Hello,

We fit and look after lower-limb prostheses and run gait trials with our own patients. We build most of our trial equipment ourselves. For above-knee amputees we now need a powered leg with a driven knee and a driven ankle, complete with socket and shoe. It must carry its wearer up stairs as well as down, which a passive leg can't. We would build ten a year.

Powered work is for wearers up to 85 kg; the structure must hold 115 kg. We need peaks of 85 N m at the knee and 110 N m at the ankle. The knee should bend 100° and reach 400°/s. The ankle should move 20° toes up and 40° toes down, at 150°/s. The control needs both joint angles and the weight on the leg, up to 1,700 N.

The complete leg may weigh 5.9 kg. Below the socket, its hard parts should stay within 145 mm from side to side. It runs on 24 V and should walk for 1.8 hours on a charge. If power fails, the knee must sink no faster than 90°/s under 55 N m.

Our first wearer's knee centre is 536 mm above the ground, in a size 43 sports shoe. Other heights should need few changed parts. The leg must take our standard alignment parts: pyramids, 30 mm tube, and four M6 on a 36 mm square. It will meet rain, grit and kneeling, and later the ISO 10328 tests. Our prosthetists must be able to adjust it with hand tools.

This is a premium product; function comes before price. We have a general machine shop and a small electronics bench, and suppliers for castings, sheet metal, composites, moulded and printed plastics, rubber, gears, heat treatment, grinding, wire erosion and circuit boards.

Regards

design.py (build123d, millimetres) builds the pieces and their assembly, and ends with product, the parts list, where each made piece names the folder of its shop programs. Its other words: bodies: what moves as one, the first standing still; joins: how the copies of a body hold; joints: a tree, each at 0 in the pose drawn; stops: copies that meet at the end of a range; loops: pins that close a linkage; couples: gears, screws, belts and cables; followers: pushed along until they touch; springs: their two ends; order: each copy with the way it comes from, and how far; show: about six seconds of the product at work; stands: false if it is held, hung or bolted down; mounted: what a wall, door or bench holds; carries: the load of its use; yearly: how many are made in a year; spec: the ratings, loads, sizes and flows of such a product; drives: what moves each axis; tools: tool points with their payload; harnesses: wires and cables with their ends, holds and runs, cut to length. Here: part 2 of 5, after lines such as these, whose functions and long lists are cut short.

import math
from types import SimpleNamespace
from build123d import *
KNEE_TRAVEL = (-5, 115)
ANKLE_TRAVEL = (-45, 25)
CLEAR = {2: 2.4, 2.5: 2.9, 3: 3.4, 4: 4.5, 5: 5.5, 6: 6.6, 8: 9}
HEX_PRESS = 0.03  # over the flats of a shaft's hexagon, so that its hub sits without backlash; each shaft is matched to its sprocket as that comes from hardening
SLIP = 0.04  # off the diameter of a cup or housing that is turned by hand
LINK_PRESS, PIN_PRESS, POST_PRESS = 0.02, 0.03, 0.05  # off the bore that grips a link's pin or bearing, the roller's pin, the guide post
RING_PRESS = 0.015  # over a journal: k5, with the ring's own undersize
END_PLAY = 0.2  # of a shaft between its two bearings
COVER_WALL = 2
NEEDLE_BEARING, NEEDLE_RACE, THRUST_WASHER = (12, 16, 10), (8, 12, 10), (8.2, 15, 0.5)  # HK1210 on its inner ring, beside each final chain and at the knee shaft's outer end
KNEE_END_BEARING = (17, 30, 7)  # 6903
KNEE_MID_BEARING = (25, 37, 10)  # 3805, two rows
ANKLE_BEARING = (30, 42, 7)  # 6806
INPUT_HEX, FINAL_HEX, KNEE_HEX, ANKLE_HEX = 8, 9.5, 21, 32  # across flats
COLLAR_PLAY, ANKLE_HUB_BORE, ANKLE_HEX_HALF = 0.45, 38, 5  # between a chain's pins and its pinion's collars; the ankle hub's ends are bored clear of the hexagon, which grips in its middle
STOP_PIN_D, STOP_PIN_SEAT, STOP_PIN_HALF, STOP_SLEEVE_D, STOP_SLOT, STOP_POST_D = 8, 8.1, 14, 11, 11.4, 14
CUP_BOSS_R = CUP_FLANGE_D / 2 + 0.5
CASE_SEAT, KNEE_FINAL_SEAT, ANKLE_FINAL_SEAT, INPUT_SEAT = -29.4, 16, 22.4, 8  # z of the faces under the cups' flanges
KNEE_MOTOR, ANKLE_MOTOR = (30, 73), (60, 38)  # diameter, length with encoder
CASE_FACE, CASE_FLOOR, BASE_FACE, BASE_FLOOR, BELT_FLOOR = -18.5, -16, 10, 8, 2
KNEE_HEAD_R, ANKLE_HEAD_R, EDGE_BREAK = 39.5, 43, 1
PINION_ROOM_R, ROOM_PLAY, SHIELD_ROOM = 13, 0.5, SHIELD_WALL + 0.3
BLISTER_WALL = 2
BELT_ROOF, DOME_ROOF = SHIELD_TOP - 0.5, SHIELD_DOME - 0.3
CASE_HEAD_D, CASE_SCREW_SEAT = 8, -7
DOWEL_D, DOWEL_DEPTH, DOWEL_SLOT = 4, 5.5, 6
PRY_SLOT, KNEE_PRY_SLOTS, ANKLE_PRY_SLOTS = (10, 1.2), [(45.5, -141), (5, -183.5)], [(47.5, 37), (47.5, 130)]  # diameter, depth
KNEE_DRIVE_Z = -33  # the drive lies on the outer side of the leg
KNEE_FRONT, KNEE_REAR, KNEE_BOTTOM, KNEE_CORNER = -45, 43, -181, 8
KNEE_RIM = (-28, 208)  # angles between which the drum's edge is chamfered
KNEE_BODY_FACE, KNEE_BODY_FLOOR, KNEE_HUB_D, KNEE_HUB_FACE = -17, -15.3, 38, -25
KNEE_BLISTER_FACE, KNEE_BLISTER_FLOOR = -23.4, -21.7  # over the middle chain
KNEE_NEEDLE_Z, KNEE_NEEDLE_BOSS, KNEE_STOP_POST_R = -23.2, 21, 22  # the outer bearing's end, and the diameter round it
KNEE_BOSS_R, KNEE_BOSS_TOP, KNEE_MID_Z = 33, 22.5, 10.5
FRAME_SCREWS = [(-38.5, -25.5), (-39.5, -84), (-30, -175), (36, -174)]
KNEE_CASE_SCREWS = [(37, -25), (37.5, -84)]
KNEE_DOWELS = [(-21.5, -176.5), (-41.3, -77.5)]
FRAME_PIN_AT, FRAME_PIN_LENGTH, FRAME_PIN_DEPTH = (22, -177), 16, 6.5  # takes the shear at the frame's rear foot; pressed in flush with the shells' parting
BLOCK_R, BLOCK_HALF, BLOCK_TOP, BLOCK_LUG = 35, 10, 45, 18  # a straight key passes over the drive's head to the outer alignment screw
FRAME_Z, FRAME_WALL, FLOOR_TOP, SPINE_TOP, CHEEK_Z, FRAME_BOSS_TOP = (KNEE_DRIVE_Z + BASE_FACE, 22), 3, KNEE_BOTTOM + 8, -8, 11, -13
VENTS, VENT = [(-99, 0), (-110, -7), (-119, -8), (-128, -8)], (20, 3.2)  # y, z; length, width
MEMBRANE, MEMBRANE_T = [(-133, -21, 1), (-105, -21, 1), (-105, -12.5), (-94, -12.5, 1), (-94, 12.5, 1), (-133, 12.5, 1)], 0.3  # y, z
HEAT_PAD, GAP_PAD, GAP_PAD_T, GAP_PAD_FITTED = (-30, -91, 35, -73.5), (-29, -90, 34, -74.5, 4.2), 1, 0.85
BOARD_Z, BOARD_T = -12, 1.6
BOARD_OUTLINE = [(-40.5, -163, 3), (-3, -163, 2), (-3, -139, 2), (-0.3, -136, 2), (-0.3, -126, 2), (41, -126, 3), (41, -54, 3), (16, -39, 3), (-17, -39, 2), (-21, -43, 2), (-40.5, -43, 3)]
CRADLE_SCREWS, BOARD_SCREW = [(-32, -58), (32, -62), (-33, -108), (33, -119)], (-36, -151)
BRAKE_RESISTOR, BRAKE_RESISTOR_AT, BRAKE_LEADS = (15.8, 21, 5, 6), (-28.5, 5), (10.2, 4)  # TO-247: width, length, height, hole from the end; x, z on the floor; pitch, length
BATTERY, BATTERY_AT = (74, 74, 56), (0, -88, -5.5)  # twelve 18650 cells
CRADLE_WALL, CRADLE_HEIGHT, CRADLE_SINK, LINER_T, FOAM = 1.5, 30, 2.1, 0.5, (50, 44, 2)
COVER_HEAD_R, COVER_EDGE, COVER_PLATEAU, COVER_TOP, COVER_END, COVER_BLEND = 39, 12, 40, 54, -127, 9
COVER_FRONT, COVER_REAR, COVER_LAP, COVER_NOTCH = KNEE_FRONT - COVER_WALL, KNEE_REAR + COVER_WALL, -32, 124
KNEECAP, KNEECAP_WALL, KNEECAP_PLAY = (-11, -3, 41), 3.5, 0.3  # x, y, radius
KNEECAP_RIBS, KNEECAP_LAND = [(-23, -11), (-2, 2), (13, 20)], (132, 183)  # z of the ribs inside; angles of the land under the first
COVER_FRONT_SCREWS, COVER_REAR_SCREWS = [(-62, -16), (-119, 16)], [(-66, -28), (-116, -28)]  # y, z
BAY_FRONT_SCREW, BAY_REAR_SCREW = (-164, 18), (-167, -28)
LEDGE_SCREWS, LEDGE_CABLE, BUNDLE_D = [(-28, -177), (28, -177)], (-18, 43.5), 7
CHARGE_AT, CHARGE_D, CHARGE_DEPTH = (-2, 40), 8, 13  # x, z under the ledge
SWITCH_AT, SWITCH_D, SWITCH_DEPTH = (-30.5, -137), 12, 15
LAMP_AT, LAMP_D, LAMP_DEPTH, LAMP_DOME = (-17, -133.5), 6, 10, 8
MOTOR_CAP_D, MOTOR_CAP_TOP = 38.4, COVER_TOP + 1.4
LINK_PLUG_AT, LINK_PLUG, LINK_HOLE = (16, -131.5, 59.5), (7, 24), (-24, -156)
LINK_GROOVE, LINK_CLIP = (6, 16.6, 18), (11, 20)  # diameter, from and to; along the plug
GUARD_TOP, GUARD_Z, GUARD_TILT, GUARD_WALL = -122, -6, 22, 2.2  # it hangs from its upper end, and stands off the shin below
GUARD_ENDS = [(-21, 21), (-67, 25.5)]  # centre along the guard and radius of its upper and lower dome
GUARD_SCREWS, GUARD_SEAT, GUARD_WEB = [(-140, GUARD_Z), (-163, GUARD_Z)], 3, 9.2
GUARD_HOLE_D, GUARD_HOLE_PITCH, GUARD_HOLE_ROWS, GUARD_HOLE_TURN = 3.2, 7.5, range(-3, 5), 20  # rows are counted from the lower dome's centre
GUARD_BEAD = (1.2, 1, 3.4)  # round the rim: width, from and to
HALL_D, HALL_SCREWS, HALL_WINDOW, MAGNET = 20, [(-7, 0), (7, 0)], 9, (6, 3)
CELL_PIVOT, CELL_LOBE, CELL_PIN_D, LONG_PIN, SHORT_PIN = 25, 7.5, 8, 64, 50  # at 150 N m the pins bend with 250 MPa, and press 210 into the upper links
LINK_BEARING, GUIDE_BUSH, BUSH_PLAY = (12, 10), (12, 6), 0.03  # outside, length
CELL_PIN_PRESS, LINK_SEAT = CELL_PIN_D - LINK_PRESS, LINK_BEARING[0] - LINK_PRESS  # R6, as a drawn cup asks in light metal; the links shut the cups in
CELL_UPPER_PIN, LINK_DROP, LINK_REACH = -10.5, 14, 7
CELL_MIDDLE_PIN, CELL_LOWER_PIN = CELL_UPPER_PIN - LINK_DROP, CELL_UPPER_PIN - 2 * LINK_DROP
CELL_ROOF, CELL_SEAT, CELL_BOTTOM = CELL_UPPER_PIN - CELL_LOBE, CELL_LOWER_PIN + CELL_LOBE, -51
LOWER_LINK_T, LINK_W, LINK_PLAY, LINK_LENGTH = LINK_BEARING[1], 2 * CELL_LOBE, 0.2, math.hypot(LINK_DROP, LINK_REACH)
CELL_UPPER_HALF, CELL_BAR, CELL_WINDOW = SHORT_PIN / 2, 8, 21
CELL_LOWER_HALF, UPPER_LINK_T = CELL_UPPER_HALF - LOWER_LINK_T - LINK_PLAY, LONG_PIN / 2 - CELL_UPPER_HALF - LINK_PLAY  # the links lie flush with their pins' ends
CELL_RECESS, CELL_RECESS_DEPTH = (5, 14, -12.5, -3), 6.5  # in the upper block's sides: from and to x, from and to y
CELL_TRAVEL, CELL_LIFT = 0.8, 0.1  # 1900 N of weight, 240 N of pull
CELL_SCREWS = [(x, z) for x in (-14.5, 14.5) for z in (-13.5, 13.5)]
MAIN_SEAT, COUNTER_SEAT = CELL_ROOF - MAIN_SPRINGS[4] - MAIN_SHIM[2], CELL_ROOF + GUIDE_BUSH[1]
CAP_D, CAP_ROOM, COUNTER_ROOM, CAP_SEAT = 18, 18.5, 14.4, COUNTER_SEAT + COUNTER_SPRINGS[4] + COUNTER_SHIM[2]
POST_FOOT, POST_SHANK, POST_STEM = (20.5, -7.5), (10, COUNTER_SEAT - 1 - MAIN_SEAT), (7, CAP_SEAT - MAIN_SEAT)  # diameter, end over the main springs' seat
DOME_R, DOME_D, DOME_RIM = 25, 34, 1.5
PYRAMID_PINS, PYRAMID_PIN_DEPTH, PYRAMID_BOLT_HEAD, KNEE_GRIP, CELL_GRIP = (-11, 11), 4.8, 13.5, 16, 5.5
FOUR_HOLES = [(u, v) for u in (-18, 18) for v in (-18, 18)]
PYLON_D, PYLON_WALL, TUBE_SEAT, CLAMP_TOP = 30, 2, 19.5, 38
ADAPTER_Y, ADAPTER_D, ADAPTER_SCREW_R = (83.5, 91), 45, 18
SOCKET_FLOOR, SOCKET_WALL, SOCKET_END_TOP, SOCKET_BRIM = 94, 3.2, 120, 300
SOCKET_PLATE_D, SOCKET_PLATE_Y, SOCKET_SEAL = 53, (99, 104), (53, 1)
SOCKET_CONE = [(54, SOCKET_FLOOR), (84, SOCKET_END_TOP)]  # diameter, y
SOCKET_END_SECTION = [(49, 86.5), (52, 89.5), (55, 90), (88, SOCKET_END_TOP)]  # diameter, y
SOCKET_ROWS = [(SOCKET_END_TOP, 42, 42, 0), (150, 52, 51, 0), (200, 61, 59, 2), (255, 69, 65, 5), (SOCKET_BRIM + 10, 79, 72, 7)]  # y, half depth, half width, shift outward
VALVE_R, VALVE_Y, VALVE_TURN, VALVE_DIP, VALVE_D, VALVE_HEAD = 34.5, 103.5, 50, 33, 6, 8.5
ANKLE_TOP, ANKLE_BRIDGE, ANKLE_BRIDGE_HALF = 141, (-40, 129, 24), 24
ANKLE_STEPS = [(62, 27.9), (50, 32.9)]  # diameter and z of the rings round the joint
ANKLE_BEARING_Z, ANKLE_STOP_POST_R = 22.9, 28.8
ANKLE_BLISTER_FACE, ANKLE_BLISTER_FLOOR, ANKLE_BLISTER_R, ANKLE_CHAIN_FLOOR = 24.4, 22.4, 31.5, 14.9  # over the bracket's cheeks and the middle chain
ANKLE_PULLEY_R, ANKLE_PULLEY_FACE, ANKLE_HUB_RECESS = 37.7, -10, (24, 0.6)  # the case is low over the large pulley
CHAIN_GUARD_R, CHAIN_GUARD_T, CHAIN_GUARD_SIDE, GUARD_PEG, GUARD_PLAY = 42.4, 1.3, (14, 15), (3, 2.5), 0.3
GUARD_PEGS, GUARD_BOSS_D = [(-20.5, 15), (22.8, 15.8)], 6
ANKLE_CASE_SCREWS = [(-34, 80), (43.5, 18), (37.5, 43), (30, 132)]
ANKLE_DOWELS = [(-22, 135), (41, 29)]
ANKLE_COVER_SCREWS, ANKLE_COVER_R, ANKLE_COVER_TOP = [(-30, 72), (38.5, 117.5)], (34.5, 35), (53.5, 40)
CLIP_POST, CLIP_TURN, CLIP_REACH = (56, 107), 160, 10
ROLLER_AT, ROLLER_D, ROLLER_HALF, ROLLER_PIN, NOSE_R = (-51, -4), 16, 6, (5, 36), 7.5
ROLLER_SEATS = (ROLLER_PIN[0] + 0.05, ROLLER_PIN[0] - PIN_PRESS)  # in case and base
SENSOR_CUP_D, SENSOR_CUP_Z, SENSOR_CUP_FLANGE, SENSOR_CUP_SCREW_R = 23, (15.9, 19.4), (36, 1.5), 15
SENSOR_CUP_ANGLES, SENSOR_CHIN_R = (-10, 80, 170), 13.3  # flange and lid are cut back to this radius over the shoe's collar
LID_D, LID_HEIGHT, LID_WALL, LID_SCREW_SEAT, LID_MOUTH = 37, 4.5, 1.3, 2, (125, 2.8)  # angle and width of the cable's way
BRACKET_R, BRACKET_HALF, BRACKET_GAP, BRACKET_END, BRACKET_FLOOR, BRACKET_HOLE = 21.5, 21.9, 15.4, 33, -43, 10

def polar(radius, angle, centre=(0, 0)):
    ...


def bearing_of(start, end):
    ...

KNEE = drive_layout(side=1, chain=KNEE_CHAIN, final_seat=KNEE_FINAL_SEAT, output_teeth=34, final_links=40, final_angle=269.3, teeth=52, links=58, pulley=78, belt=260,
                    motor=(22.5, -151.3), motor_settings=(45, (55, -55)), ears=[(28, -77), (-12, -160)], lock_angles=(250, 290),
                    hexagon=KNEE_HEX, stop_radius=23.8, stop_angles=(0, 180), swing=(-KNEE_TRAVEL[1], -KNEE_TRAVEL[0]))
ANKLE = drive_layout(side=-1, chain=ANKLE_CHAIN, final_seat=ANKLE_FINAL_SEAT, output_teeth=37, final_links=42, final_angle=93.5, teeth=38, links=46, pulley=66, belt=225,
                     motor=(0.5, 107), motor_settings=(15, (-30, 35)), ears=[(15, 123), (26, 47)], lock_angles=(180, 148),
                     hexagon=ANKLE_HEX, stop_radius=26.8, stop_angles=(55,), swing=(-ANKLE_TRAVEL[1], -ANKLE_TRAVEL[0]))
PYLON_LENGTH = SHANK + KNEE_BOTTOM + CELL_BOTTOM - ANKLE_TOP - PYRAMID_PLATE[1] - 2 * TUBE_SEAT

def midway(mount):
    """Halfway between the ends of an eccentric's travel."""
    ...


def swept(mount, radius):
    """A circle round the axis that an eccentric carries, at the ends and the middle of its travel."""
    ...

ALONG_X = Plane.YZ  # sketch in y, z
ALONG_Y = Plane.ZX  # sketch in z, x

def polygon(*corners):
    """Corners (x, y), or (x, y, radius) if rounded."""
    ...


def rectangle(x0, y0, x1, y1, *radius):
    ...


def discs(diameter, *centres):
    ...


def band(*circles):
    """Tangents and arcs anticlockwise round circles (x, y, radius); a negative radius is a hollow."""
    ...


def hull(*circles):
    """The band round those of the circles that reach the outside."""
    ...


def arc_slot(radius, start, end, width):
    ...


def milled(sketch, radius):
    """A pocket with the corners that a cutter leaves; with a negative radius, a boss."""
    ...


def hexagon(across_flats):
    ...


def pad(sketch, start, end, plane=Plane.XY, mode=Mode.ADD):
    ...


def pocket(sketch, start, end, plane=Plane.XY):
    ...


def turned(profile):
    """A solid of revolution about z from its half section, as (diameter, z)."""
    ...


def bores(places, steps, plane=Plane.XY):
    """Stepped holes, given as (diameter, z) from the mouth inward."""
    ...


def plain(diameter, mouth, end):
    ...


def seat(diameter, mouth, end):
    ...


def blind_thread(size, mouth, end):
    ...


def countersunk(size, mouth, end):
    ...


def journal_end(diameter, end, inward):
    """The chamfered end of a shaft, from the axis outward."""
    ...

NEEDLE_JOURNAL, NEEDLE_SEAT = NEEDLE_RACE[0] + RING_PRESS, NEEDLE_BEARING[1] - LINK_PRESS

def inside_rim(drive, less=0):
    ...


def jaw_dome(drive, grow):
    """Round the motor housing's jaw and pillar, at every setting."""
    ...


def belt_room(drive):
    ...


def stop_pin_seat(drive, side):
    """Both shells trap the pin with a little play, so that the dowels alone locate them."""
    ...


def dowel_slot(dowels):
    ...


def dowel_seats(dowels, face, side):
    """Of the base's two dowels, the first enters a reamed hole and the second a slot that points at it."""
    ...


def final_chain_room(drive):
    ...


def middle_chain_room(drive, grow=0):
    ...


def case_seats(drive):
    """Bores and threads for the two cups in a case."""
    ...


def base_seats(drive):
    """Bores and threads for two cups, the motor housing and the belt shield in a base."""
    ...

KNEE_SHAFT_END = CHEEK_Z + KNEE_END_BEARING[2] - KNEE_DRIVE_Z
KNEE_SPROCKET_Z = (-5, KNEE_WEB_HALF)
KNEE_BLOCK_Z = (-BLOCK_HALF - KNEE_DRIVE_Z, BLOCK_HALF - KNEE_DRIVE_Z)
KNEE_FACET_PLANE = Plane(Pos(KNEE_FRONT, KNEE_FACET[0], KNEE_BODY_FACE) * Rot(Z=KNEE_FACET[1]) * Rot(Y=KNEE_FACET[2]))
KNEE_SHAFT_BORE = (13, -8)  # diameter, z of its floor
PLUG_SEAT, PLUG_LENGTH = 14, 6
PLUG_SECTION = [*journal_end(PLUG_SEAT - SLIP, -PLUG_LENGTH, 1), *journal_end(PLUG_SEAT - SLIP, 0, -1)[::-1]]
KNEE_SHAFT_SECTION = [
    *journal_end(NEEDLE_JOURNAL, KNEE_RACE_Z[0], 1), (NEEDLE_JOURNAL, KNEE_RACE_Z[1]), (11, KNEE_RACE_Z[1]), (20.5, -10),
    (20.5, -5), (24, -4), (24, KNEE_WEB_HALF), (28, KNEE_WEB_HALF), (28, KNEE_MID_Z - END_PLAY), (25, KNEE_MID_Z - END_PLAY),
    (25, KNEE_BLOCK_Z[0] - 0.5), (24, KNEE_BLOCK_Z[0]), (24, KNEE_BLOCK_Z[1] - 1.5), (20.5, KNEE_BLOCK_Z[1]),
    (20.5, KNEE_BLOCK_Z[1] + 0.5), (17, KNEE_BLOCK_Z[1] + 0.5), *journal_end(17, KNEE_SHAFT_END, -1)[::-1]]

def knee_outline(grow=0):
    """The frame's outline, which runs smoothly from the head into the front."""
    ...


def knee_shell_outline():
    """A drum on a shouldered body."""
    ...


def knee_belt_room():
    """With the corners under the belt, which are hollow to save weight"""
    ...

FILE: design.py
def make_knee_outer_shell():
    """The knee's case. The drum stands proud of the body, and a blister on the outer face takes the middle chain."""
    screws = FRAME_SCREWS + KNEE_CASE_SCREWS
    with BuildPart() as shell:
        pad(knee_shell_outline(), KNEE_BODY_FACE, 0)
        pocket(rectangle(-60, -130, 0, 0), -20, 0, KNEE_FACET_PLANE)
        pad(discs(2 * KNEE_HEAD_R), CASE_FACE, KNEE_BODY_FACE)
        with BuildSketch(Plane.XZ.rotated((0, 0, KNEE_RIM[0]))):
            Polygon((KNEE_HEAD_R - EDGE_BREAK, CASE_FACE), (KNEE_HEAD_R, CASE_FACE), (KNEE_HEAD_R, CASE_FACE + EDGE_BREAK), align=None)
        revolve(axis=Axis.Z, revolution_arc=KNEE_RIM[1] - KNEE_RIM[0], mode=Mode.SUBTRACT)
        pad(milled(middle_chain_room(KNEE, BLISTER_WALL) + discs(KNEE_HUB_D), -3.2) & knee_shell_outline(), KNEE_BLISTER_FACE, KNEE_BODY_FACE)
        pad(discs(2 * CUP_BOSS_R, KNEE.final_cup.seat, KNEE.input_cup.seat), CASE_SEAT, KNEE_BLISTER_FACE)
        pad(discs(KNEE_HUB_D), KNEE_HUB_FACE, CASE_FACE)
        # Rooms for the final chain, the middle chain and the belt
        pocket(discs(2 * KNEE.chain_room), CASE_FLOOR, 0)
        for room in (final_chain_room(KNEE), band((-16, -96, 17), (-6, -171.5, 5), (10, -171.5, 5), (34, -158, 5), (24, -108, 15))):
            pocket(room, KNEE_BODY_FLOOR, 0)
        pad(discs(KNEE_NEEDLE_BOSS), CASE_FLOOR, KNEE_NEEDLE_Z + NEEDLE_BEARING[2])
        pocket(milled(middle_chain_room(KNEE) - discs(CASE_HEAD_D + 2, *screws), 4.2), KNEE_BLISTER_FLOOR, 0)
        pocket(knee_belt_room(), BELT_ROOF, 0)
        pocket(jaw_dome(KNEE, SHIELD_ROOM), DOME_ROOF, 0)
        pad(discs(STOP_POST_D, *[polar(KNEE_STOP_POST_R, angle) for angle in KNEE.stop_angles]), CASE_FLOOR, -BASE_FLOOR)
        stop_pin_seat(KNEE, -1)
        bores([(0, 0)], seat(NEEDLE_SEAT, KNEE_NEEDLE_Z + NEEDLE_BEARING[2], KNEE_NEEDLE_Z - THRUST_WASHER[2]))
        case_seats(KNEE)
        pocket(discs(PRY_SLOT[0], *KNEE_PRY_SLOTS), -PRY_SLOT[1], 0)
        bores(screws, plain(CASE_HEAD_D, KNEE_BLISTER_FACE, CASE_SCREW_SEAT) + plain(CLEAR[4], CASE_SCREW_SEAT, 0))
        dowel_seats(KNEE_DOWELS, 0, -1)
    return shell.part


def make_knee_inner_shell():
    """The knee's base."""
    board, lip, cup = BOARD_Z - KNEE_DRIVE_Z, KNEE_MID_Z + KNEE_MID_BEARING[2], KNEE.final_cup.seat
    with BuildPart() as shell:
        pad(knee_shell_outline(), 0, BASE_FACE)
        pad(rectangle(cup[0] - CUP_BOSS_R, HEAT_PAD[1], cup[0] + CUP_BOSS_R, 0), BASE_FACE, KNEE_FINAL_SEAT)
        pad(discs(2 * KNEE_BOSS_R), BASE_FACE, KNEE_BOSS_TOP)
        pad(arc_slot(BLOCK_R - 4, *KNEECAP_LAND, 8), BASE_FACE, KNEE_BOSS_TOP)
        # The board stands on five posts, and its bridges are cooled by a raised pad
        pad(rectangle(*HEAT_PAD, 5) - discs(2 * CUP_BOSS_R, cup), BASE_FACE, board - 0.4)
        pocket(rectangle(*GAP_PAD), board - GAP_PAD_FITTED, board)
        pad(discs(7, *CRADLE_SCREWS, BOARD_SCREW), BASE_FACE, board)
        bores([*CRADLE_SCREWS, BOARD_SCREW], blind_thread(3, board, board - 7.5))
        # Rooms for the chain and the belt, and pockets that save weight
        pocket(knee_belt_room(), 0, BELT_FLOOR)
        for room in (final_chain_room(KNEE), rectangle(-42, -69, 36, -32, 8)):
            pocket(room, 0, BASE_FLOOR)
        for room in (polygon((-31, -168, 3.2), (-17, -168, 3.2), (-17, -155, 3.2), (-8, -155, 3.2), (-8, -139, 3.2), (-31, -132, 3.2)), rectangle(19, -131, 28, -93, 3.2), rectangle(19, -111, 40, -93, 3.2)):
            pocket(room, BELT_FLOOR + COVER_WALL, BASE_FACE)
        for start, end in ((28, 152), (208, 235), (305, 332)):
            pocket(arc_slot(26.2, start, end, 8.6), BASE_FLOOR, lip)
        bores([(0, 0)], seat(KNEE_MID_BEARING[1], BASE_FLOOR, lip) + plain(33, lip, KNEE_BOSS_TOP))
        stop_pin_seat(KNEE, 1)
        base_seats(KNEE)
        bores(FRAME_SCREWS, plain(CLEAR[4], 0, BASE_FACE))
        bores(KNEE_CASE_SCREWS, plain(4, 0, BASE_FACE))
        bores([*KNEE_DOWELS, FRAME_PIN_AT], plain(DOWEL_D, 0, BASE_FACE))
        bores([(y, z - KNEE_DRIVE_Z) for y, z in (*COVER_REAR_SCREWS, BAY_REAR_SCREW)], blind_thread(3, KNEE_REAR, KNEE_REAR - 5), ALONG_X)
    return shell.part


def vent_slots():
    with BuildSketch() as slots:
        with Locations(*VENTS):
            SlotOverall(*VENT, rotation=90)
    return slots.sketch


def cheek_outline(grow=0):
    return band(*[(x, y, radius + grow) for x, y, radius in ((0, 0, 19), (-46, -14, 4), (-46, -35, 4), (-30, -35, 4))])


def frame_pin_slot():
    return dowel_slot([KNEE_DOWELS[0], FRAME_PIN_AT])


def make_knee_frame():
    """Cheek, front wall and floor in one: it takes the wearer's weight from the knee shaft down to the load cell."""
    inside, bearing_floor = KNEE_FRONT + FRAME_WALL, CHEEK_Z + KNEE_END_BEARING[2]
    with BuildPart() as frame:
        spine = polygon((-50, SPINE_TOP), (-50, -190), (50, -190), (50, FLOOR_TOP), (inside, FLOOR_TOP, 5.2), (inside, -39, 5.2), (-27, -39, 3), (-27, SPINE_TOP))
        pad((spine & knee_outline()) - discs(2 * BLOCK_R + 2), *FRAME_Z)
        pad(cheek_outline() & knee_outline(), CHEEK_Z, FRAME_Z[1])
        feet = [polygon((KNEE_FRONT, -104), (inside, -104), (inside, -95.5, 5.2), (-34.5, -87, 4), (-34.5, -74, 4), (inside, -65.5, 5.2), (inside, -57), (KNEE_FRONT, -57)),
                polygon((-43, -176), (-18, -176), (-18, FLOOR_TOP), (-25.5, FLOOR_TOP, 5.2), (inside, -161, 5.2), (inside, -152), (-43, -152)),
                polygon((20, -176), (40, -176), (KNEE_REAR, FLOOR_TOP), (KNEE_REAR, -169, 3), (34, -169, 4), (29, FLOOR_TOP, 5.2), (20, FLOOR_TOP))]
        for foot in feet:
            pad(foot, FRAME_Z[0], FRAME_BOSS_TOP)
        bores([(0, 0)], seat(KNEE_END_BEARING[1], CHEEK_Z, bearing_floor) + plain(26, bearing_floor, bearing_floor + 0.5) + plain(HALL_WINDOW, bearing_floor + 0.5, FRAME_Z[1]))
        bores(HALL_SCREWS, plain(2, FRAME_Z[1], bearing_floor))
        bores(FRAME_SCREWS, blind_thread(4, FRAME_Z[0], FRAME_Z[0] + 9.2))
        dowel_seats(KNEE_DOWELS, FRAME_Z[0], 1)
        pocket(frame_pin_slot(), FRAME_Z[0], FRAME_Z[0] + FRAME_PIN_DEPTH)
        bores(LEDGE_SCREWS, blind_thread(3, FRAME_Z[1], FRAME_Z[1] - 7))
        # Front wall: cooling slots and threads for the covers
        pocket(vent_slots(), KNEE_FRONT, inside, ALONG_X)
        bores([*COVER_FRONT_SCREWS, BAY_FRONT_SCREW, *GUARD_SCREWS], plain(3, KNEE_FRONT, inside + 0.5), ALONG_X)
        # Floor: the load cell's screws, its Hall board and the brake resistor
        bores([BRAKE_RESISTOR_AT[::-1]], plain(3, KNEE_BOTTOM, FLOOR_TOP), ALONG_Y)
        bores([(z, x) for x, z in CELL_SCREWS], plain(CLEAR[5], KNEE_BOTTOM, FLOOR_TOP), ALONG_Y)
        bores([(0, 0)], plain(HALL_WINDOW, KNEE_BOTTOM, FLOOR_TOP), ALONG_Y)
        bores(HALL_SCREWS, plain(2, KNEE_BOTTOM, FLOOR_TOP), ALONG_Y)
    return frame.part


def make_vent_membrane():
    """Water-repellent porous polyester, stuck behind the cooling slots: air and sound pass, water does not"""
    with BuildPart() as membrane:
        pad(polygon(*MEMBRANE), 0, MEMBRANE_T)
    return membrane.part


def make_knee_shaft():
    """Carries the output sprocket and the knee block on hexagons"""
    with BuildPart() as shaft:
        add(turned(KNEE_SHAFT_SECTION))
        for span in (KNEE_SPROCKET_Z, KNEE_BLOCK_Z):
            pocket(discs(30) - hexagon(KNEE_HEX + HEX_PRESS), *span)
        bores([(0, 0)], plain(PLUG_SEAT, KNEE_SHAFT_END, KNEE_SHAFT_END - PLUG_LENGTH) + plain(KNEE_SHAFT_BORE[0], KNEE_SHAFT_END - PLUG_LENGTH, KNEE_SHAFT_BORE[1]))
    return shaft.part


def make_magnet_plug():
    """Bonded with epoxy in the knee shaft's open end, it carries the angle magnet"""
    with BuildPart() as plug:
        add(turned(PLUG_SECTION))
        bores([(0, 0)], plain(MAGNET[0] + 0.1, 0, -MAGNET[1] / 2))
    return plug.part


def pyramid_seat(face, grip, back):
    """Two dowels square a pyramid to the leg, and an M8 bolt from behind draws it down with 25 kN."""
    inward = math.copysign(1, back - face)
    pin_floor = face + inward * (PYRAMID_PIN_DEPTH + 0.2)
    bores([(0, 0)], plain(PYRAMID_BOLT_HEAD, back, face + inward * grip) + plain(CLEAR[8], face + inward * grip, face), ALONG_Y)
    bores([(0, x) for x in PYRAMID_PINS], plain(DOWEL_D, face, pin_floor) + plain(DOWEL_D - 0.2, pin_floor, pin_floor + inward), ALONG_Y)


def make_knee_block():
    with BuildPart() as block:
        waist = math.sqrt((BLOCK_R + 4.3) ** 2 - (BLOCK_LUG + 4.2) ** 2)
        pad(band((0, 0, BLOCK_R), (BLOCK_LUG + 4.2, waist, -4.2), (BLOCK_LUG - 1, BLOCK_TOP - 1, 1), (1 - BLOCK_LUG, BLOCK_TOP - 1, 1), (-BLOCK_LUG - 4.2, waist, -4.2)), -BLOCK_HALF, BLOCK_HALF)
        for start, end in ((150, 228), (312, 390)):  # windows that save weight
            pocket(arc_slot(24.5, start, end, 15), -BLOCK_HALF, BLOCK_HALF)
        pocket(hexagon(KNEE_HEX), -BLOCK_HALF, BLOCK_HALF)
        pyramid_seat(BLOCK_TOP, KNEE_GRIP, -BLOCK_R)
    return block.part


def cover_body(less):
    """The knee cover's outside, or with its wall taken off, its inside."""
    side = [(0, 0, COVER_HEAD_R), KNEECAP, (COVER_FRONT - 150, -58, -150), (COVER_FRONT + 10, -150, 10), (COVER_REAR - 10, -150, 10), (COVER_REAR - 10, -54.5, 10), (30.5, -33, -5)]
    low, high = COVER_PLATEAU - less, COVER_TOP - less
    with BuildPart() as body:
        pad(band(*[(x, y, r - less) for x, y, r in side]), COVER_LAP - less, COVER_TOP + 1)
        pad(polygon((50, -40), (50, low), (-24 - less / 4, low, 25 + less), (-52 - less / 4, high, 22 - less), (-170, high), (-170, -40)), -60, 60, ALONG_X, Mode.INTERSECT)
        fillet([edge for edge in body.edges() if edge.bounding_box().min.Z > low - 0.1 and not (edge.geom_type == GeomType.LINE and edge.bounding_box().size.X > 60 and edge.center().Y > -100)], COVER_BLEND - less)
    return body.part


def make_knee_cover():
    """Wraps the kneecap, the cheek and the battery. When the wearer kneels, the kneecap's ribs bear on the inner shell's land and on the frame."""
    frame = (cheek_outline(KNEECAP_PLAY) + rectangle(-60, -60, 0, SPINE_TOP + KNEECAP_PLAY)) & knee_outline(KNEECAP_PLAY)
    kneecap = (discs(2 * KNEECAP[2] - COVER_WALL, KNEECAP[:2]) & polygon((0, 0), polar(80, COVER_NOTCH), (-80, -19), (0, -19))) - frame
    clear_of_thigh = [polar(reach, 90 - KNEE_TRAVEL[1], polar(21, -KNEE_TRAVEL[1])) for reach in (90, 0)]
    rim = FRAME_Z[0] + 0.4
    with BuildPart() as cover:
        add(cover_body(0))
        add(cover_body(COVER_WALL), mode=Mode.SUBTRACT)
        pad(kneecap - discs(2 * (KNEECAP[2] - KNEECAP_WALL), KNEECAP[:2]), FRAME_Z[0], COVER_PLATEAU - COVER_BLEND - 1)
        for span, core in zip(KNEECAP_RIBS, (BLOCK_R + KNEECAP_PLAY, BLOCK_R + 3, HALL_D / 2)):
            pad(kneecap - discs(2 * core), *span)
        pocket(rectangle(-60, -170, 60, COVER_END), -40, 60)
        pocket(polygon((0, 0), polar(80, COVER_NOTCH), (80, 70), *clear_of_thigh), -40, COVER_EDGE)
        pocket(polygon((-60, 50), (-60, -130), (KNEE_REAR - 1, -130), (KNEE_REAR - 1, -58), (60, -58), (60, 50)), -40, rim)
        pocket(polygon((-68, -40), (-68, -8, 8), (-108, 11, 15), (-130, 11), (-130, -40)), -60, -30, ALONG_X)
        bores(COVER_FRONT_SCREWS, plain(CLEAR[3], COVER_FRONT - 1, KNEE_FRONT + 1), ALONG_X)
        bores(COVER_REAR_SCREWS, plain(CLEAR[3], COVER_REAR, KNEE_REAR), ALONG_X)
    return cover.part

def make_bay_cover():
    """Closes the bay of plugs under the battery; it carries the flush power button, the lamp, a cap over the motor's end, and a clip whose rib enters the link plug's groove."""
    def arch(less):
        top, front, rear = COVER_TOP - less, COVER_FRONT + less, COVER_REAR - less
        return polygon((COVER_LAP, front), (top, front, COVER_BLEND - less), (top, rear, COVER_BLEND - less), (COVER_LAP, rear))

    x, y, z = LINK_PLUG_AT
    start, end = (x + along for along in LINK_CLIP)
    grip, rib = LINK_PLUG[0] - 0.08, (x + LINK_GROOVE[1] + 0.2, x + LINK_GROOVE[2] - 0.2)
    with BuildPart() as cover:
        pad(arch(0), FLOOR_TOP + 0.3, COVER_END - 0.3, ALONG_Y)
        pad(discs(MOTOR_CAP_D, midway(KNEE.housing)), COVER_TOP - COVER_BLEND, MOTOR_CAP_TOP)
        pocket(arch(COVER_WALL), FLOOR_TOP, COVER_END, ALONG_Y)
        pocket(rectangle(-60, KNEE_BOTTOM, 0, -120), -40, 14.5)
        pad(arch(1) & rectangle(COVER_TOP - 7, -60, COVER_TOP, 8), FLOOR_TOP + 0.3, FLOOR_TOP + 3.3, ALONG_Y)
        bores([midway(KNEE.housing)], plain(KNEE_MOTOR[0] - 5, MOTOR_CAP_TOP, COVER_TOP - 1))
        pocket(hull(*swept(KNEE.housing, KNEE_MOTOR[0] / 2 + ROOM_PLAY)), COVER_TOP - COVER_BLEND, COVER_TOP - 1)
        bores([SWITCH_AT], plain(SWITCH_D + 0.3, COVER_TOP, COVER_TOP - COVER_WALL))
        bores([LAMP_AT], plain(LAMP_D + 0.3, COVER_TOP, COVER_TOP - COVER_WALL))
        bores([LINK_HOLE], seat(LINK_PLUG[0] + 1, COVER_TOP, COVER_TOP - COVER_WALL))
        with BuildPart():
            pad(band((y, z, LINK_PLUG[0] / 2 + 1.2), (y, COVER_TOP + 2.2, 3)), start, end, ALONG_X)
            bores([(y, z)], plain(grip, start, rib[0]) + plain(LINK_GROOVE[0] + 0.1, *rib) + plain(grip, rib[1], end), ALONG_X)
            pocket(rectangle(y - 3.1, z, y + 3.1, z + 8), start, end, ALONG_X)
        bores([BAY_FRONT_SCREW], plain(CLEAR[3], COVER_FRONT, KNEE_FRONT), ALONG_X)
        bores([BAY_REAR_SCREW], plain(CLEAR[3], COVER_REAR, KNEE_REAR), ALONG_X)
    return cover.part


def make_bay_ledge():
    """Carries the floor on to the inner side, anchors the ankle harness, and holds the charge socket mouth down."""
    x, z = LEDGE_CABLE
    with BuildPart() as ledge:
        pad(knee_outline() & rectangle(-50, -190, 50, FLOOR_TOP), FRAME_Z[1], COVER_TOP)
        pad(rectangle(0, COVER_FRONT, COVER_TOP, COVER_REAR, COVER_BLEND), KNEE_BOTTOM - 1, FLOOR_TOP + 1, ALONG_Y, Mode.INTERSECT)
        pocket(rectangle(FRAME_Z[1] + 2, CHARGE_AT[0] - 10, COVER_TOP - 2, 22, 3), KNEE_BOTTOM + COVER_WALL, FLOOR_TOP, ALONG_Y)
        bores([CHARGE_AT[::-1]], plain(CHARGE_D + 0.3, KNEE_BOTTOM, FLOOR_TOP), ALONG_Y)
        pocket(band((z, x, BUNDLE_D / 2 + 0.3), (z + 30, x, BUNDLE_D / 2 + 0.3)), KNEE_BOTTOM, FLOOR_TOP, ALONG_Y)
        back = z - BUNDLE_D / 2 - 0.5
        for half, start, end in ((5, 0, 12), (6.5, 12, 14)):  # a tongue for the cable tie
            pad(rectangle(x - half, KNEE_BOTTOM - end, x + half, KNEE_BOTTOM - start), back - 4, back)
        bores(LEDGE_SCREWS, plain(6.1, COVER_TOP, FRAME_Z[1] + 3) + plain(CLEAR[3], FRAME_Z[1] + 3, FRAME_Z[1]))
    return ledge.part


def make_shin_guard():
    """A perforated oval dome in front of the load cell, fuller at its lower end, on a web with two screws. Its origin is its upper end on the frame: z forward, y up the shin."""
    (upper, small), (lower, large) = GUARD_ENDS
    tilt = Rot(X=-GUARD_TILT)

    def outline(less):
        return band((0, lower, large - less), (0, upper, small - less))

    def dome(less):
        with BuildPart() as body:
            revolve(outline(less) & rectangle(-40, -140, 0, 10), axis=Axis.Y, revolution_arc=180)
        return tilt * body.part

    def hole_row(row):
        """Staggered from row to row; the middle is left out over the web."""
        along = row * GUARD_HOLE_PITCH
        place = tilt * Pos(0, lower + max(along, 0)) * Rot(X=math.degrees(max(-along, 0) / large))
        steps = [k - 3 + row % 2 / 2 for k in range(7 - row % 2)]
        return [place * Rot(Y=step * GUARD_HOLE_TURN) for step in steps if row <= 0 or abs(step) >= 1]

    screws = [(z - GUARD_Z, y - GUARD_TOP) for y, z in GUARD_SCREWS]
    hole = turned([(0, small - 6), *plain(GUARD_HOLE_D, small - 6, large + 1), (0, large + 1)])
    web = band(*[(*screw, GUARD_WEB / 2) for screw in screws])
    with BuildPart() as guard:
        add(dome(0))
        pad(outline(-GUARD_BEAD[0]), *GUARD_BEAD[1:], Plane(tilt))
        pad(web, 0, small)
        with BuildPart(mode=Mode.SUBTRACT):
            add(dome(GUARD_WALL))
            pocket(web, 0, 2 * large)
        add([place * hole for row in GUARD_HOLE_ROWS for place in hole_row(row)], mode=Mode.SUBTRACT)
        bores(screws, plain(6.4, 2 * large, GUARD_SEAT) + plain(CLEAR[3], GUARD_SEAT, 0))
    return guard.part


def make_battery_cradle():
    """A tray on four legs over the board. Its origin is the middle of the battery's underside"""
    x, y = BATTERY[0] / 2 + 0.3, BATTERY[1] / 2 + 0.3
    screws = [(u - BATTERY_AT[0], v - BATTERY_AT[1]) for u, v in CRADLE_SCREWS]
    feet = BOARD_Z + BOARD_T - BATTERY_AT[2]
    with BuildPart() as cradle:
        pad(rectangle(-x - CRADLE_WALL, -y - CRADLE_WALL, x + CRADLE_WALL, y + CRADLE_WALL, 2), -CRADLE_WALL, CRADLE_HEIGHT)
        pocket(rectangle(-x, -y, x, y), -LINER_T, CRADLE_HEIGHT)
        pocket(rectangle(-24, -24, 24, 20, 6), -CRADLE_WALL, 0)
        add([Pos(*screw) * turned([(0, feet), (7, feet), (10, feet + 2.5), (10, -LINER_T), (0, -LINER_T)]) for screw in screws])
        bores(screws, [(2.24 * 3, 0), *countersunk(3, -CRADLE_SINK, feet)])
    return cradle.part


def make_battery_liner():
    """Lies between the cells and the screws and board under them"""
    with BuildPart() as liner:
        pad(rectangle(-BATTERY[0] / 2, -BATTERY[1] / 2, BATTERY[0] / 2, BATTERY[1] / 2, 2), 0, LINER_T)
    return liner.part


def make_battery_pad():
    with BuildPart() as foam:
        pad(rectangle(-FOAM[0] / 2, -FOAM[1] / 2, FOAM[0] / 2, FOAM[1] / 2, 4), 0, FOAM[2])
    return foam.part


def make_gap_pad():
    with BuildPart() as gap_pad:
        pad(rectangle(*GAP_PAD) - discs(2 * CUP_BOSS_R, KNEE.final_cup.seat), 0, GAP_PAD_T)
    return gap_pad.part


def make_main_board():
    with BuildPart() as board:
        pad(polygon(*BOARD_OUTLINE), 0, BOARD_T)
        bores([*CRADLE_SCREWS, BOARD_SCREW], plain(3.2, 0, BOARD_T))
    return board.part


def make_hall_board():
    with BuildPart() as board:
        pad(discs(HALL_D), 0, BOARD_T)
        bores(HALL_SCREWS, plain(2.2, 0, BOARD_T))
    return board.part


# ---------------------------------------------------------------- load cell, pylon, socket

def cell_relief(side):
    """Room for the rear middle pivot, which both blocks come closer to under load."""
    return discs(LINK_W + 1.4, (CELL_PIVOT - LINK_REACH - 0.35, CELL_MIDDLE_PIN + side * CELL_TRAVEL / 4))


def cell_recesses():
    near, far, low, high = CELL_RECESS
    return rectangle(-far, low, -near, high, 2.2) + rectangle(near, low, far, high, 2.2)


def make_cell_upper_block():
    ledge = CAP_SEAT - CELL_LIFT
    with BuildPart() as block:
        end = CELL_PIVOT + CELL_LOBE
        pad(polygon((-end, 0), (-end, CELL_ROOF, CELL_LOBE), (end, CELL_ROOF, CELL_LOBE), (end, 0)), -CELL_UPPER_HALF, CELL_UPPER_HALF)
        pocket(cell_relief(1), -CELL_UPPER_HALF, CELL_UPPER_HALF)
        bores([(x, CELL_UPPER_PIN) for x in (-CELL_PIVOT, CELL_PIVOT)], plain(LINK_SEAT, CELL_UPPER_HALF, -CELL_UPPER_HALF))
        bores([(0, 0)], plain(CAP_ROOM, 0, ledge) + plain(COUNTER_ROOM, ledge, COUNTER_SEAT) + plain(GUIDE_BUSH[0], COUNTER_SEAT, CELL_ROOF), ALONG_Y)
        bores([(z, x) for x, z in CELL_SCREWS], blind_thread(5, 0, -10), ALONG_Y)
        for side in (-1, 1):
            pocket(cell_recesses(), side * (CELL_UPPER_HALF - CELL_RECESS_DEPTH), side * CELL_UPPER_HALF)
    return block.part


def cell_window():
    half = CELL_WINDOW / 2
    return band((0, LINK_REACH + 0.4, half), (5 - half, -10, 5), (half - 5, -10, 5))


def make_cell_middle_bar():
    """The bar that both parallelograms share. Its origin lies between its pins."""
    with BuildPart() as bar:
        x, y = CELL_PIVOT - 9.3, CELL_BAR / 2 + 6.2
        end = [(x, -y, -6.2), (CELL_PIVOT, 0, CELL_LOBE), (x, y, -6.2)]
        pad(band(*end, *[(-u, -v, radius) for u, v, radius in end]), -CELL_LOWER_HALF, CELL_LOWER_HALF)
        bores([(-CELL_PIVOT, 0), (CELL_PIVOT, 0)], plain(LINK_SEAT, CELL_LOWER_HALF, -CELL_LOWER_HALF))
        pocket(cell_window(), -CELL_BAR, CELL_BAR, ALONG_Y)
    return bar.part


def make_cell_lower_block():
    with BuildPart() as block:
        lobes = [(x, CELL_LOWER_PIN) for x in (CELL_PIVOT, -CELL_PIVOT)]
        foot, under = DOME_D / 2, CELL_LOWER_PIN - CELL_LOBE - 4.3
        pad(band((*lobes[0], CELL_LOBE), (*lobes[1], CELL_LOBE), (-foot - 5.3, under, -4.2), (-foot, CELL_BOTTOM + 1, 1), (foot, CELL_BOTTOM + 1, 1), (foot + 5.3, under, -4.2)), -CELL_LOWER_HALF, CELL_LOWER_HALF)
        pocket(cell_relief(-1), -CELL_LOWER_HALF, CELL_LOWER_HALF)
        bores(lobes, plain(LINK_SEAT, CELL_LOWER_HALF, -CELL_LOWER_HALF))
        floor = MAIN_SEAT + POST_FOOT[1]
        bores([(0, 0)], seat(POST_FOOT[0] - POST_PRESS, CELL_SEAT, floor), ALONG_Y)
        pyramid_seat(CELL_BOTTOM, CELL_GRIP, floor)
    return block.part


POST_SECTION = [
    *journal_end(*POST_FOOT, 1), (POST_FOOT[0], 0), (POST_SHANK[0], 0), *journal_end(*POST_SHANK, -1)[:0:-1], (POST_STEM[0], POST_SHANK[1]),
    (POST_STEM[0], POST_STEM[1] - 0.2), (POST_STEM[0] - 0.4, POST_STEM[1]), (0, POST_STEM[1])]
CAP_T = -CELL_TRAVEL - CAP_SEAT
CAP_SECTION = [*journal_end(CAP_D, 0, 1), *journal_end(CAP_D, CAP_T, -1)[::-1]]


def make_guide_post():
    """Seats and guides the disc springs, and carries the force across the shin"""
    with BuildPart() as post:
        add(turned(POST_SECTION))
        bores([(0, 0)], blind_thread(4, POST_STEM[1], POST_STEM[1] - 10))
    return post.part


def make_spring_cap():
    """Screwed tight on the post's end. It holds the counter springs, and its two faces end the travel"""
    with BuildPart() as cap:
        add(turned(CAP_SECTION))
        bores([(0, 0)], countersunk(4, CAP_T, 0))
    return cap.part


def make_link(thickness, far_hole):
    with BuildPart() as link:
        pad(band((0, 0, LINK_W / 2), (LINK_LENGTH, 0, LINK_W / 2)), 0, thickness)
        bores([(0, 0)], plain(CELL_PIN_PRESS, 0, thickness))
        bores([(LINK_LENGTH, 0)], plain(far_hole, 0, thickness))
    return link.part


def make_upper_link():
    """Pressed on both its pins, and kept on them by the screws in their ends."""
    return make_link(UPPER_LINK_T, CELL_PIN_PRESS)


def make_lower_link():
    """Pressed on the lower pin, with a needle bearing on the middle one."""
    return make_link(LOWER_LINK_T, LINK_SEAT)


def make_pylon():
    with BuildPart() as pylon:
        pad(discs(PYLON_D) - discs(PYLON_D - 2 * PYLON_WALL), 0, PYLON_LENGTH)
    return pylon.part


# The socket's pieces are drawn about the thigh's axis, z up from the knee axis.
ADAPTER_FOOT, ADAPTER_BORE = BLOCK_TOP + TUBE_SEAT, 22
ADAPTER_SECTION = [*journal_end(PYLON_D, ADAPTER_FOOT, 1), (PYLON_D, ADAPTER_Y[0]), (ADAPTER_D - 2, ADAPTER_Y[0]), (ADAPTER_D, ADAPTER_Y[0] + 1), *journal_end(ADAPTER_D, ADAPTER_Y[1], -1)[::-1]]
SOCKET_SCREWS = [polar(ADAPTER_SCREW_R, angle) for angle in range(45, 360, 90)]
VALVE_PLANE = Plane(Rot(Z=180 + VALVE_TURN) * Pos(VALVE_R, 0, VALVE_Y) * Rot(Y=90 + VALVE_DIP))  # under the valve's head, square to the cone


def make_socket_adapter():
    """A 30 mm spigot under a ring that is sunk in the socket's end."""
    with BuildPart() as adapter:
        add(turned(ADAPTER_SECTION))
        bores([(0, 0)], plain(ADAPTER_BORE, ADAPTER_FOOT, ADAPTER_Y[1]))
        bores(SOCKET_SCREWS, plain(5, ADAPTER_Y[1], ADAPTER_Y[0]))
    return adapter.part


def limb_form(less, floor):
    """The socket's outside, or with its wall taken off, its inside: a cone at the end, then oval sections that follow the thigh outward."""
    with BuildPart() as form:
        for z, depth, width, shift in SOCKET_ROWS:
            with BuildSketch(Plane((0, shift, z))):
                Ellipse(depth - less, width - less)
        loft()
        add(turned([(0, SOCKET_FLOOR), *[(d - 2 * less, z) for d, z in SOCKET_CONE], (0, SOCKET_END_TOP)]))
        pocket(discs(200), 0, floor)
    return form.part


def make_socket():
    with BuildPart() as socket:
        add(limb_form(0, SOCKET_FLOOR))
        add(limb_form(SOCKET_WALL, SOCKET_PLATE_Y[0]), mode=Mode.SUBTRACT)
        pocket(polygon((-90, SOCKET_BRIM - 45), (-20, SOCKET_BRIM - 42, 60), (50, SOCKET_BRIM, 50), (90, SOCKET_BRIM), (90, 330), (-90, 330)), -90, 90, ALONG_X)
        bores(SOCKET_SCREWS, plain(CLEAR[5], SOCKET_PLATE_Y[0], SOCKET_FLOOR))
        bores([(0, 0)], plain(VALVE_D + 0.4, 0, -7), VALVE_PLANE)
    return socket.part


def make_socket_plate():
    """Bonded on the socket's floor, which it clamps right out to the wall"""
    thickness = SOCKET_PLATE_Y[1] - SOCKET_PLATE_Y[0]
    with BuildPart() as plate:
        pad(discs(SOCKET_PLATE_D) - discs(20), 0, thickness)
        bores(SOCKET_SCREWS, countersunk(5, thickness, 0))
    return plate.part


def make_socket_seal():
    """Bonded over the plate and its screws, so that the socket holds its suction"""
    with BuildPart() as seal:
        pad(discs(SOCKET_SEAL[0]), 0, SOCKET_SEAL[1])
    return seal.part


def make_socket_end():
    """The cone that spreads the adapter's load into the socket. The valve lies sunk in a swelling."""
    with BuildPart() as cup:
        add(turned([(0, SOCKET_END_SECTION[0][1]), *SOCKET_END_SECTION, (0, SOCKET_END_TOP)]))
        add(VALVE_PLANE.location * turned([(0, -2), (VALVE_HEAD + 14, -2), (VALVE_HEAD + 3.5, 2.4), (0, 2.4)]))
        bores([(0, 0)], [(d + 0.4, z) for d, z in SOCKET_CONE])
        bores([(0, 0)], plain(ADAPTER_D + 0.4, *ADAPTER_Y))
        bores(SOCKET_SCREWS, plain(CLEAR[5], ADAPTER_Y[1], SOCKET_FLOOR))
        bores([(0, 0)], plain(VALVE_HEAD + 0.5, 3, 0) + plain(VALVE_D + 0.4, 0, -7), VALVE_PLANE)
    return cup.part


# ---------------------------------------------------------------- ankle unit and foot

ANKLE_SHAFT_END = ANKLE_BEARING_Z + ANKLE_BEARING[2]
ANKLE_JOURNAL = ANKLE_BEARING[0] + RING_PRESS
ANKLE_STOP_POST = polar(ANKLE_STOP_POST_R, ANKLE.stop_angles[0])
ANKLE_SHAFT_BORE, ANKLE_SHAFT_WEB, ANKLE_SHAFT_RELIEF = 26, (11.9, 14.4), 30
ANKLE_SHAFT_HALF = [(36, ANKLE_HEX_HALF), *plain(ANKLE_SHAFT_RELIEF, ANKLE_HEX_HALF + 1, BRACKET_GAP - 1), (36, BRACKET_GAP),
                    (36, BRACKET_HALF - 1), (31.5, BRACKET_HALF), (31.5, ANKLE_BEARING_Z - END_PLAY / 2), (ANKLE_JOURNAL, ANKLE_BEARING_Z - END_PLAY / 2),
                    *journal_end(ANKLE_JOURNAL, ANKLE_SHAFT_END, -1)[::-1]]
ANKLE_SHAFT_SECTION = [*[(d, -z) for d, z in ANKLE_SHAFT_HALF[::-1]], *ANKLE_SHAFT_HALF]
SENSOR_CUP_TOP, SENSOR_CUP_BORE = ANKLE_STEPS[1][1] + SENSOR_CUP_FLANGE[1], HALL_D + 0.6
SENSOR_CUP_SECTION = [
    *journal_end(SENSOR_CUP_D - SLIP, SENSOR_CUP_Z[0], 1), (SENSOR_CUP_D - SLIP, ANKLE_STEPS[1][1]), (SENSOR_CUP_FLANGE[0], ANKLE_STEPS[1][1]),
    *journal_end(SENSOR_CUP_FLANGE[0], SENSOR_CUP_TOP, -1)[::-1]]
SENSOR_CUP_SCREWS = [polar(SENSOR_CUP_SCREW_R, angle) for angle in SENSOR_CUP_ANGLES]


def ankle_outline():
    front_screw, rear_screw = ANKLE_CASE_SCREWS[:2]
    return band((0, 0, ANKLE_HEAD_R), (53.5, 3, -10), (*rear_screw, 5.5), (54.5, 40, -10), *swept(ANKLE.input_cup, ANKLE_PULLEY_R)[::2], (28, ANKLE_TOP - 8, 8), (-23, ANKLE_TOP - 5, 5), (-12, 116, 25),
                (-42, front_screw[1] + 7, -5), (*front_screw, 5.5), (-42, front_screw[1] - 7, -5), (-57, 29, -20), (*ROLLER_AT, NOSE_R), (-45.2, -14.6, -4.2))


def cheek_sweep(grow):
    """All that the foot bracket's cheeks pass over in the ankle's travel."""
    corner = (BRACKET_END - 2, BRACKET_FLOOR - 2)
    flank = bearing_of((0, 0), corner) + math.degrees(math.acos((BRACKET_R - 2) / math.hypot(*corner))) - 90
    return band(*[(*place, BRACKET_R + grow) for place in ((0, 0), polar(70, 180 - flank - ANKLE_TRAVEL[1]), polar(70, flank - ANKLE_TRAVEL[0]))])


def cheek_room(grow=0):
    """Round the bracket's cheek, the chain guard's walls and the stop pin's post."""
    return cheek_sweep(ROOM_PLAY + CHAIN_GUARD_T + GUARD_PLAY + grow) + discs(2 * (ANKLE_BLISTER_R + grow))


def ankle_joint(side):
    """What both ankle shells have round the joint: blister, rings, bearing seat, the mouth for the foot bracket and the roller's fork."""
    pad(ankle_outline() & cheek_room(BLISTER_WALL), 0, side * ANKLE_BLISTER_FACE)
    for diameter, z in ANKLE_STEPS:
        pad(discs(diameter), 0, side * z)
    pad(ankle_outline() & rectangle(*ANKLE_BRIDGE, ANKLE_TOP), 0, side * ANKLE_BRIDGE_HALF)
    floor, end = side * ANKLE_BLISTER_FLOOR, side * ANKLE_SHAFT_END
    pocket(milled(cheek_room() - discs(STOP_POST_D, ANKLE_STOP_POST), 2.2), 0, floor)
    pocket(polygon((-70, -20), (-CHAIN_GUARD_R, -20), (-CHAIN_GUARD_R, 6, 4.2), (-70, 6)), 0, side * ROLLER_HALF)
    bores([(0, 0)], seat(ANKLE_BEARING[1], floor, end) + plain(38, end, end + side * 0.5))
    bores(GUARD_PEGS, plain(GUARD_PEG[0] + GUARD_PLAY, floor, floor + side * (GUARD_PEG[1] + 0.5)))
    bores([ROLLER_AT], plain(ROLLER_SEATS[side > 0], 0, side * 20))


def ankle_stop_post(side):
    """Holds the stop pin inside the sprocket's rim, close beside its spokes; the bracket's cheek turns past it"""
    post = discs(STOP_POST_D, ANKLE_STOP_POST) & inside_rim(ANKLE, ROOM_PLAY)
    pad(post if side > 0 else post - middle_chain_room(ANKLE), side * BASE_FLOOR, side * ANKLE_BLISTER_FLOOR)
    stop_pin_seat(ANKLE, side)


def ankle_motor_room():
    return polygon((-34.5, 87, 5), (-27, 87), (-27, 76, 4.2), (21, 76), (21, 128, 5), (12, 128), (12, 132), (-12, 132), (-12, 128), (-27, 128, 6), (-34.5, 118, 10))


def ankle_bays():
    """Pockets that save weight, behind the chains and between the pyramid's screws"""
    return [rectangle(0, 20, 36, 37, 5), rectangle(-12, 127.5, 12, ANKLE_TOP - 3.5, 4.2)]


def make_ankle_inner_shell():
    """The ankle's case. It is drawn like the knee's and then turned over, as the ankle's motor lies on the outer side."""
    over_chains = polygon((-70, -60), (70, -60), (70, 40), (44, 40), (44, 84), (38, 105), (ANKLE_BRIDGE[2], 105, 3.2), (ANKLE_BRIDGE[2], ANKLE_TOP), (-70, ANKLE_TOP))
    with BuildPart() as shell:
        pad(ankle_outline(), ANKLE_PULLEY_FACE, 0)
        pad(ankle_outline() & over_chains, CASE_FACE, 0)
        pad(milled(middle_chain_room(ANKLE, BLISTER_WALL) + discs(2 * (ANKLE_BLISTER_R + BLISTER_WALL)), -3.2), -ANKLE_BLISTER_FACE, 0)
        pad(discs(2 * CUP_BOSS_R, ANKLE.input_cup.seat), CASE_SEAT, 0)
        pad(band((0, 0, CUP_BOSS_R), (*ANKLE.final_cup.seat, CUP_BOSS_R)), CASE_SEAT, 0)
        ankle_joint(-1)
        pocket(discs(ANKLE_HUB_RECESS[0]), -ANKLE_STEPS[1][1], ANKLE_HUB_RECESS[1] - ANKLE_STEPS[1][1])
        for room in (final_chain_room(ANKLE), rectangle(-24, 20, 29, 90), ankle_motor_room(), *ankle_bays()):
            pocket(room, CASE_FLOOR, 0)
        pocket(middle_chain_room(ANKLE), -ANKLE_BLISTER_FLOOR, 0)
        pocket(belt_room(ANKLE), BELT_ROOF, 0)
        ankle_stop_post(-1)
        case_seats(ANKLE)
        dowel_seats(ANKLE_DOWELS, 0, -1)
        pocket(discs(PRY_SLOT[0], *ANKLE_PRY_SLOTS), -PRY_SLOT[1], 0)
        bores(ANKLE_CASE_SCREWS, plain(CASE_HEAD_D, CASE_FACE, CASE_SCREW_SEAT) + plain(CLEAR[4], CASE_SCREW_SEAT, 0))
        bores([place for place in FOUR_HOLES if place[0] < 0], blind_thread(6, ANKLE_TOP, ANKLE_TOP - 9), ALONG_Y)
        mirror(about=Plane.XY, mode=Mode.REPLACE)
    return shell.part


def make_ankle_outer_shell():
    """The ankle's base, turned over like its case"""
    with BuildPart() as shell:
        pad(ankle_outline(), 0, BASE_FACE)
        pad(ankle_outline() & band((0, 0, ANKLE_HEAD_R + 0.2), (*ANKLE.final_cup.seat, CUP_BOSS_R), (*ROLLER_AT, NOSE_R + 1)), 0, -CASE_FACE)
        pad(band((0, 0, CUP_BOSS_R), (*ANKLE.final_cup.seat, CUP_BOSS_R)), 0, ANKLE_FINAL_SEAT)
        pad(discs(8, CLIP_POST), 0, ANKLE_BRIDGE_HALF)
        ankle_joint(1)
        pocket(hull(*swept(ANKLE.housing, ANKLE_MOTOR[0] / 2 + ROOM_PLAY)), BASE_FACE, 30)
        # Rooms for belt, motor and chain
        for room in (belt_room(ANKLE), ankle_motor_room(), discs(18, (8, 62))):
            pocket(room, 0, BELT_FLOOR)
        for room in (rectangle(-34, 20, 0, 69, 5), *ankle_bays()):
            pocket(room, 0, BASE_FLOOR)
        pocket(final_chain_room(ANKLE), 0, ANKLE_CHAIN_FLOOR)
        # Pockets under the motor and its cover that save weight
        for room in (Pos(*ANKLE.input_cup.seat) * arc_slot(25.4, -185, 30, 8.6), band((-24, 95, 4.5), (-20, 86.5, 3.5), (-15, 86, 3.5)), rectangle(20, 106, 33, 125, 4.2)):
            pocket(room, BELT_FLOOR + COVER_WALL, BASE_FACE)
        ankle_stop_post(1)
        base_seats(ANKLE)
        bores([(0, 0)], seat(SENSOR_CUP_D, ANKLE_STEPS[1][1], 0))
        bores([(-x, y) for x, y in SENSOR_CUP_SCREWS], plain(2, ANKLE_STEPS[1][1], ANKLE_SHAFT_END))
        bores(ANKLE_CASE_SCREWS, plain(4, 0, -CASE_FACE))
        bores(ANKLE_DOWELS, plain(DOWEL_D, 0, DOWEL_DEPTH) + plain(DOWEL_D - 0.2, DOWEL_DEPTH, DOWEL_DEPTH + 1))
        bores(ANKLE_COVER_SCREWS, plain(3, BASE_FACE, 0))
        bores([CLIP_POST], blind_thread(4, ANKLE_BRIDGE_HALF, ANKLE_BRIDGE_HALF - 8))
        bores([place for place in FOUR_HOLES if place[0] > 0], plain(6, ANKLE_TOP, ANKLE_BRIDGE[1]), ALONG_Y)
        mirror(about=Plane.XY, mode=Mode.REPLACE)
    return shell.part

def make_ankle_shaft():
    """Hollow from both ends, so that the angle sensor sits inside it. The hexagon is relieved between the sprocket and the bracket's cheeks"""
    with BuildPart() as shaft:
        add(turned(ANKLE_SHAFT_SECTION))
        pocket(discs(44) - hexagon(ANKLE_HEX + HEX_PRESS), -BRACKET_HALF, BRACKET_HALF)
        bores([(0, 0)], plain(ANKLE_SHAFT_BORE, -ANKLE_SHAFT_END, ANKLE_SHAFT_WEB[0]))
        web = ANKLE_SHAFT_WEB[1]
        bores([(0, 0)], plain(ANKLE_SHAFT_BORE, ANKLE_SHAFT_END, web) + plain(MAGNET[0] + 0.1, web, web - 1))
    return shaft.part


def above_collar():
    """What stays clear of the shoe's collar over the ankle's travel."""
    return band(*[(*place, SENSOR_CHIN_R) for place in ((0, 0), polar(40, ANKLE_TRAVEL[1]), polar(40, 180 + ANKLE_TRAVEL[0]))])


def make_sensor_cup():
    with BuildPart() as cup:
        add(turned(SENSOR_CUP_SECTION))
        pad(above_collar(), 0, SENSOR_CUP_TOP, mode=Mode.INTERSECT)
        bores([(0, 0)], plain(SENSOR_CUP_BORE, SENSOR_CUP_TOP, SENSOR_CUP_Z[1]) + plain(HALL_WINDOW, *SENSOR_CUP_Z[::-1]))
        bores(HALL_SCREWS, plain(2, *SENSOR_CUP_Z))
        bores(SENSOR_CUP_SCREWS, plain(CLEAR[2], SENSOR_CUP_TOP, ANKLE_STEPS[1][1]))
    return cup.part


def make_sensor_lid():
    """Bedded in silicone, it shuts the angle sensor in and grips its cable."""
    angle, width = LID_MOUTH
    mouth = Plane((0, 0, 0), x_dir=(0, 0, 1), z_dir=(*polar(1, angle), 0))
    with BuildPart() as lid:
        pad(discs(LID_D) & above_collar(), 0, LID_HEIGHT)
        fillet(lid.edges().group_by(Axis.Z)[-1], 1.5)
        bores([(0, 0)], plain(SENSOR_CUP_BORE, 0, LID_HEIGHT - LID_WALL))
        bores(SENSOR_CUP_SCREWS, plain(4.3, LID_HEIGHT, LID_SCREW_SEAT) + plain(CLEAR[2], LID_SCREW_SEAT, 0))
        pocket(band((-width, 0, width / 2), (width / 2, 0, width / 2)), 0, LID_D, mouth)
    return lid.part
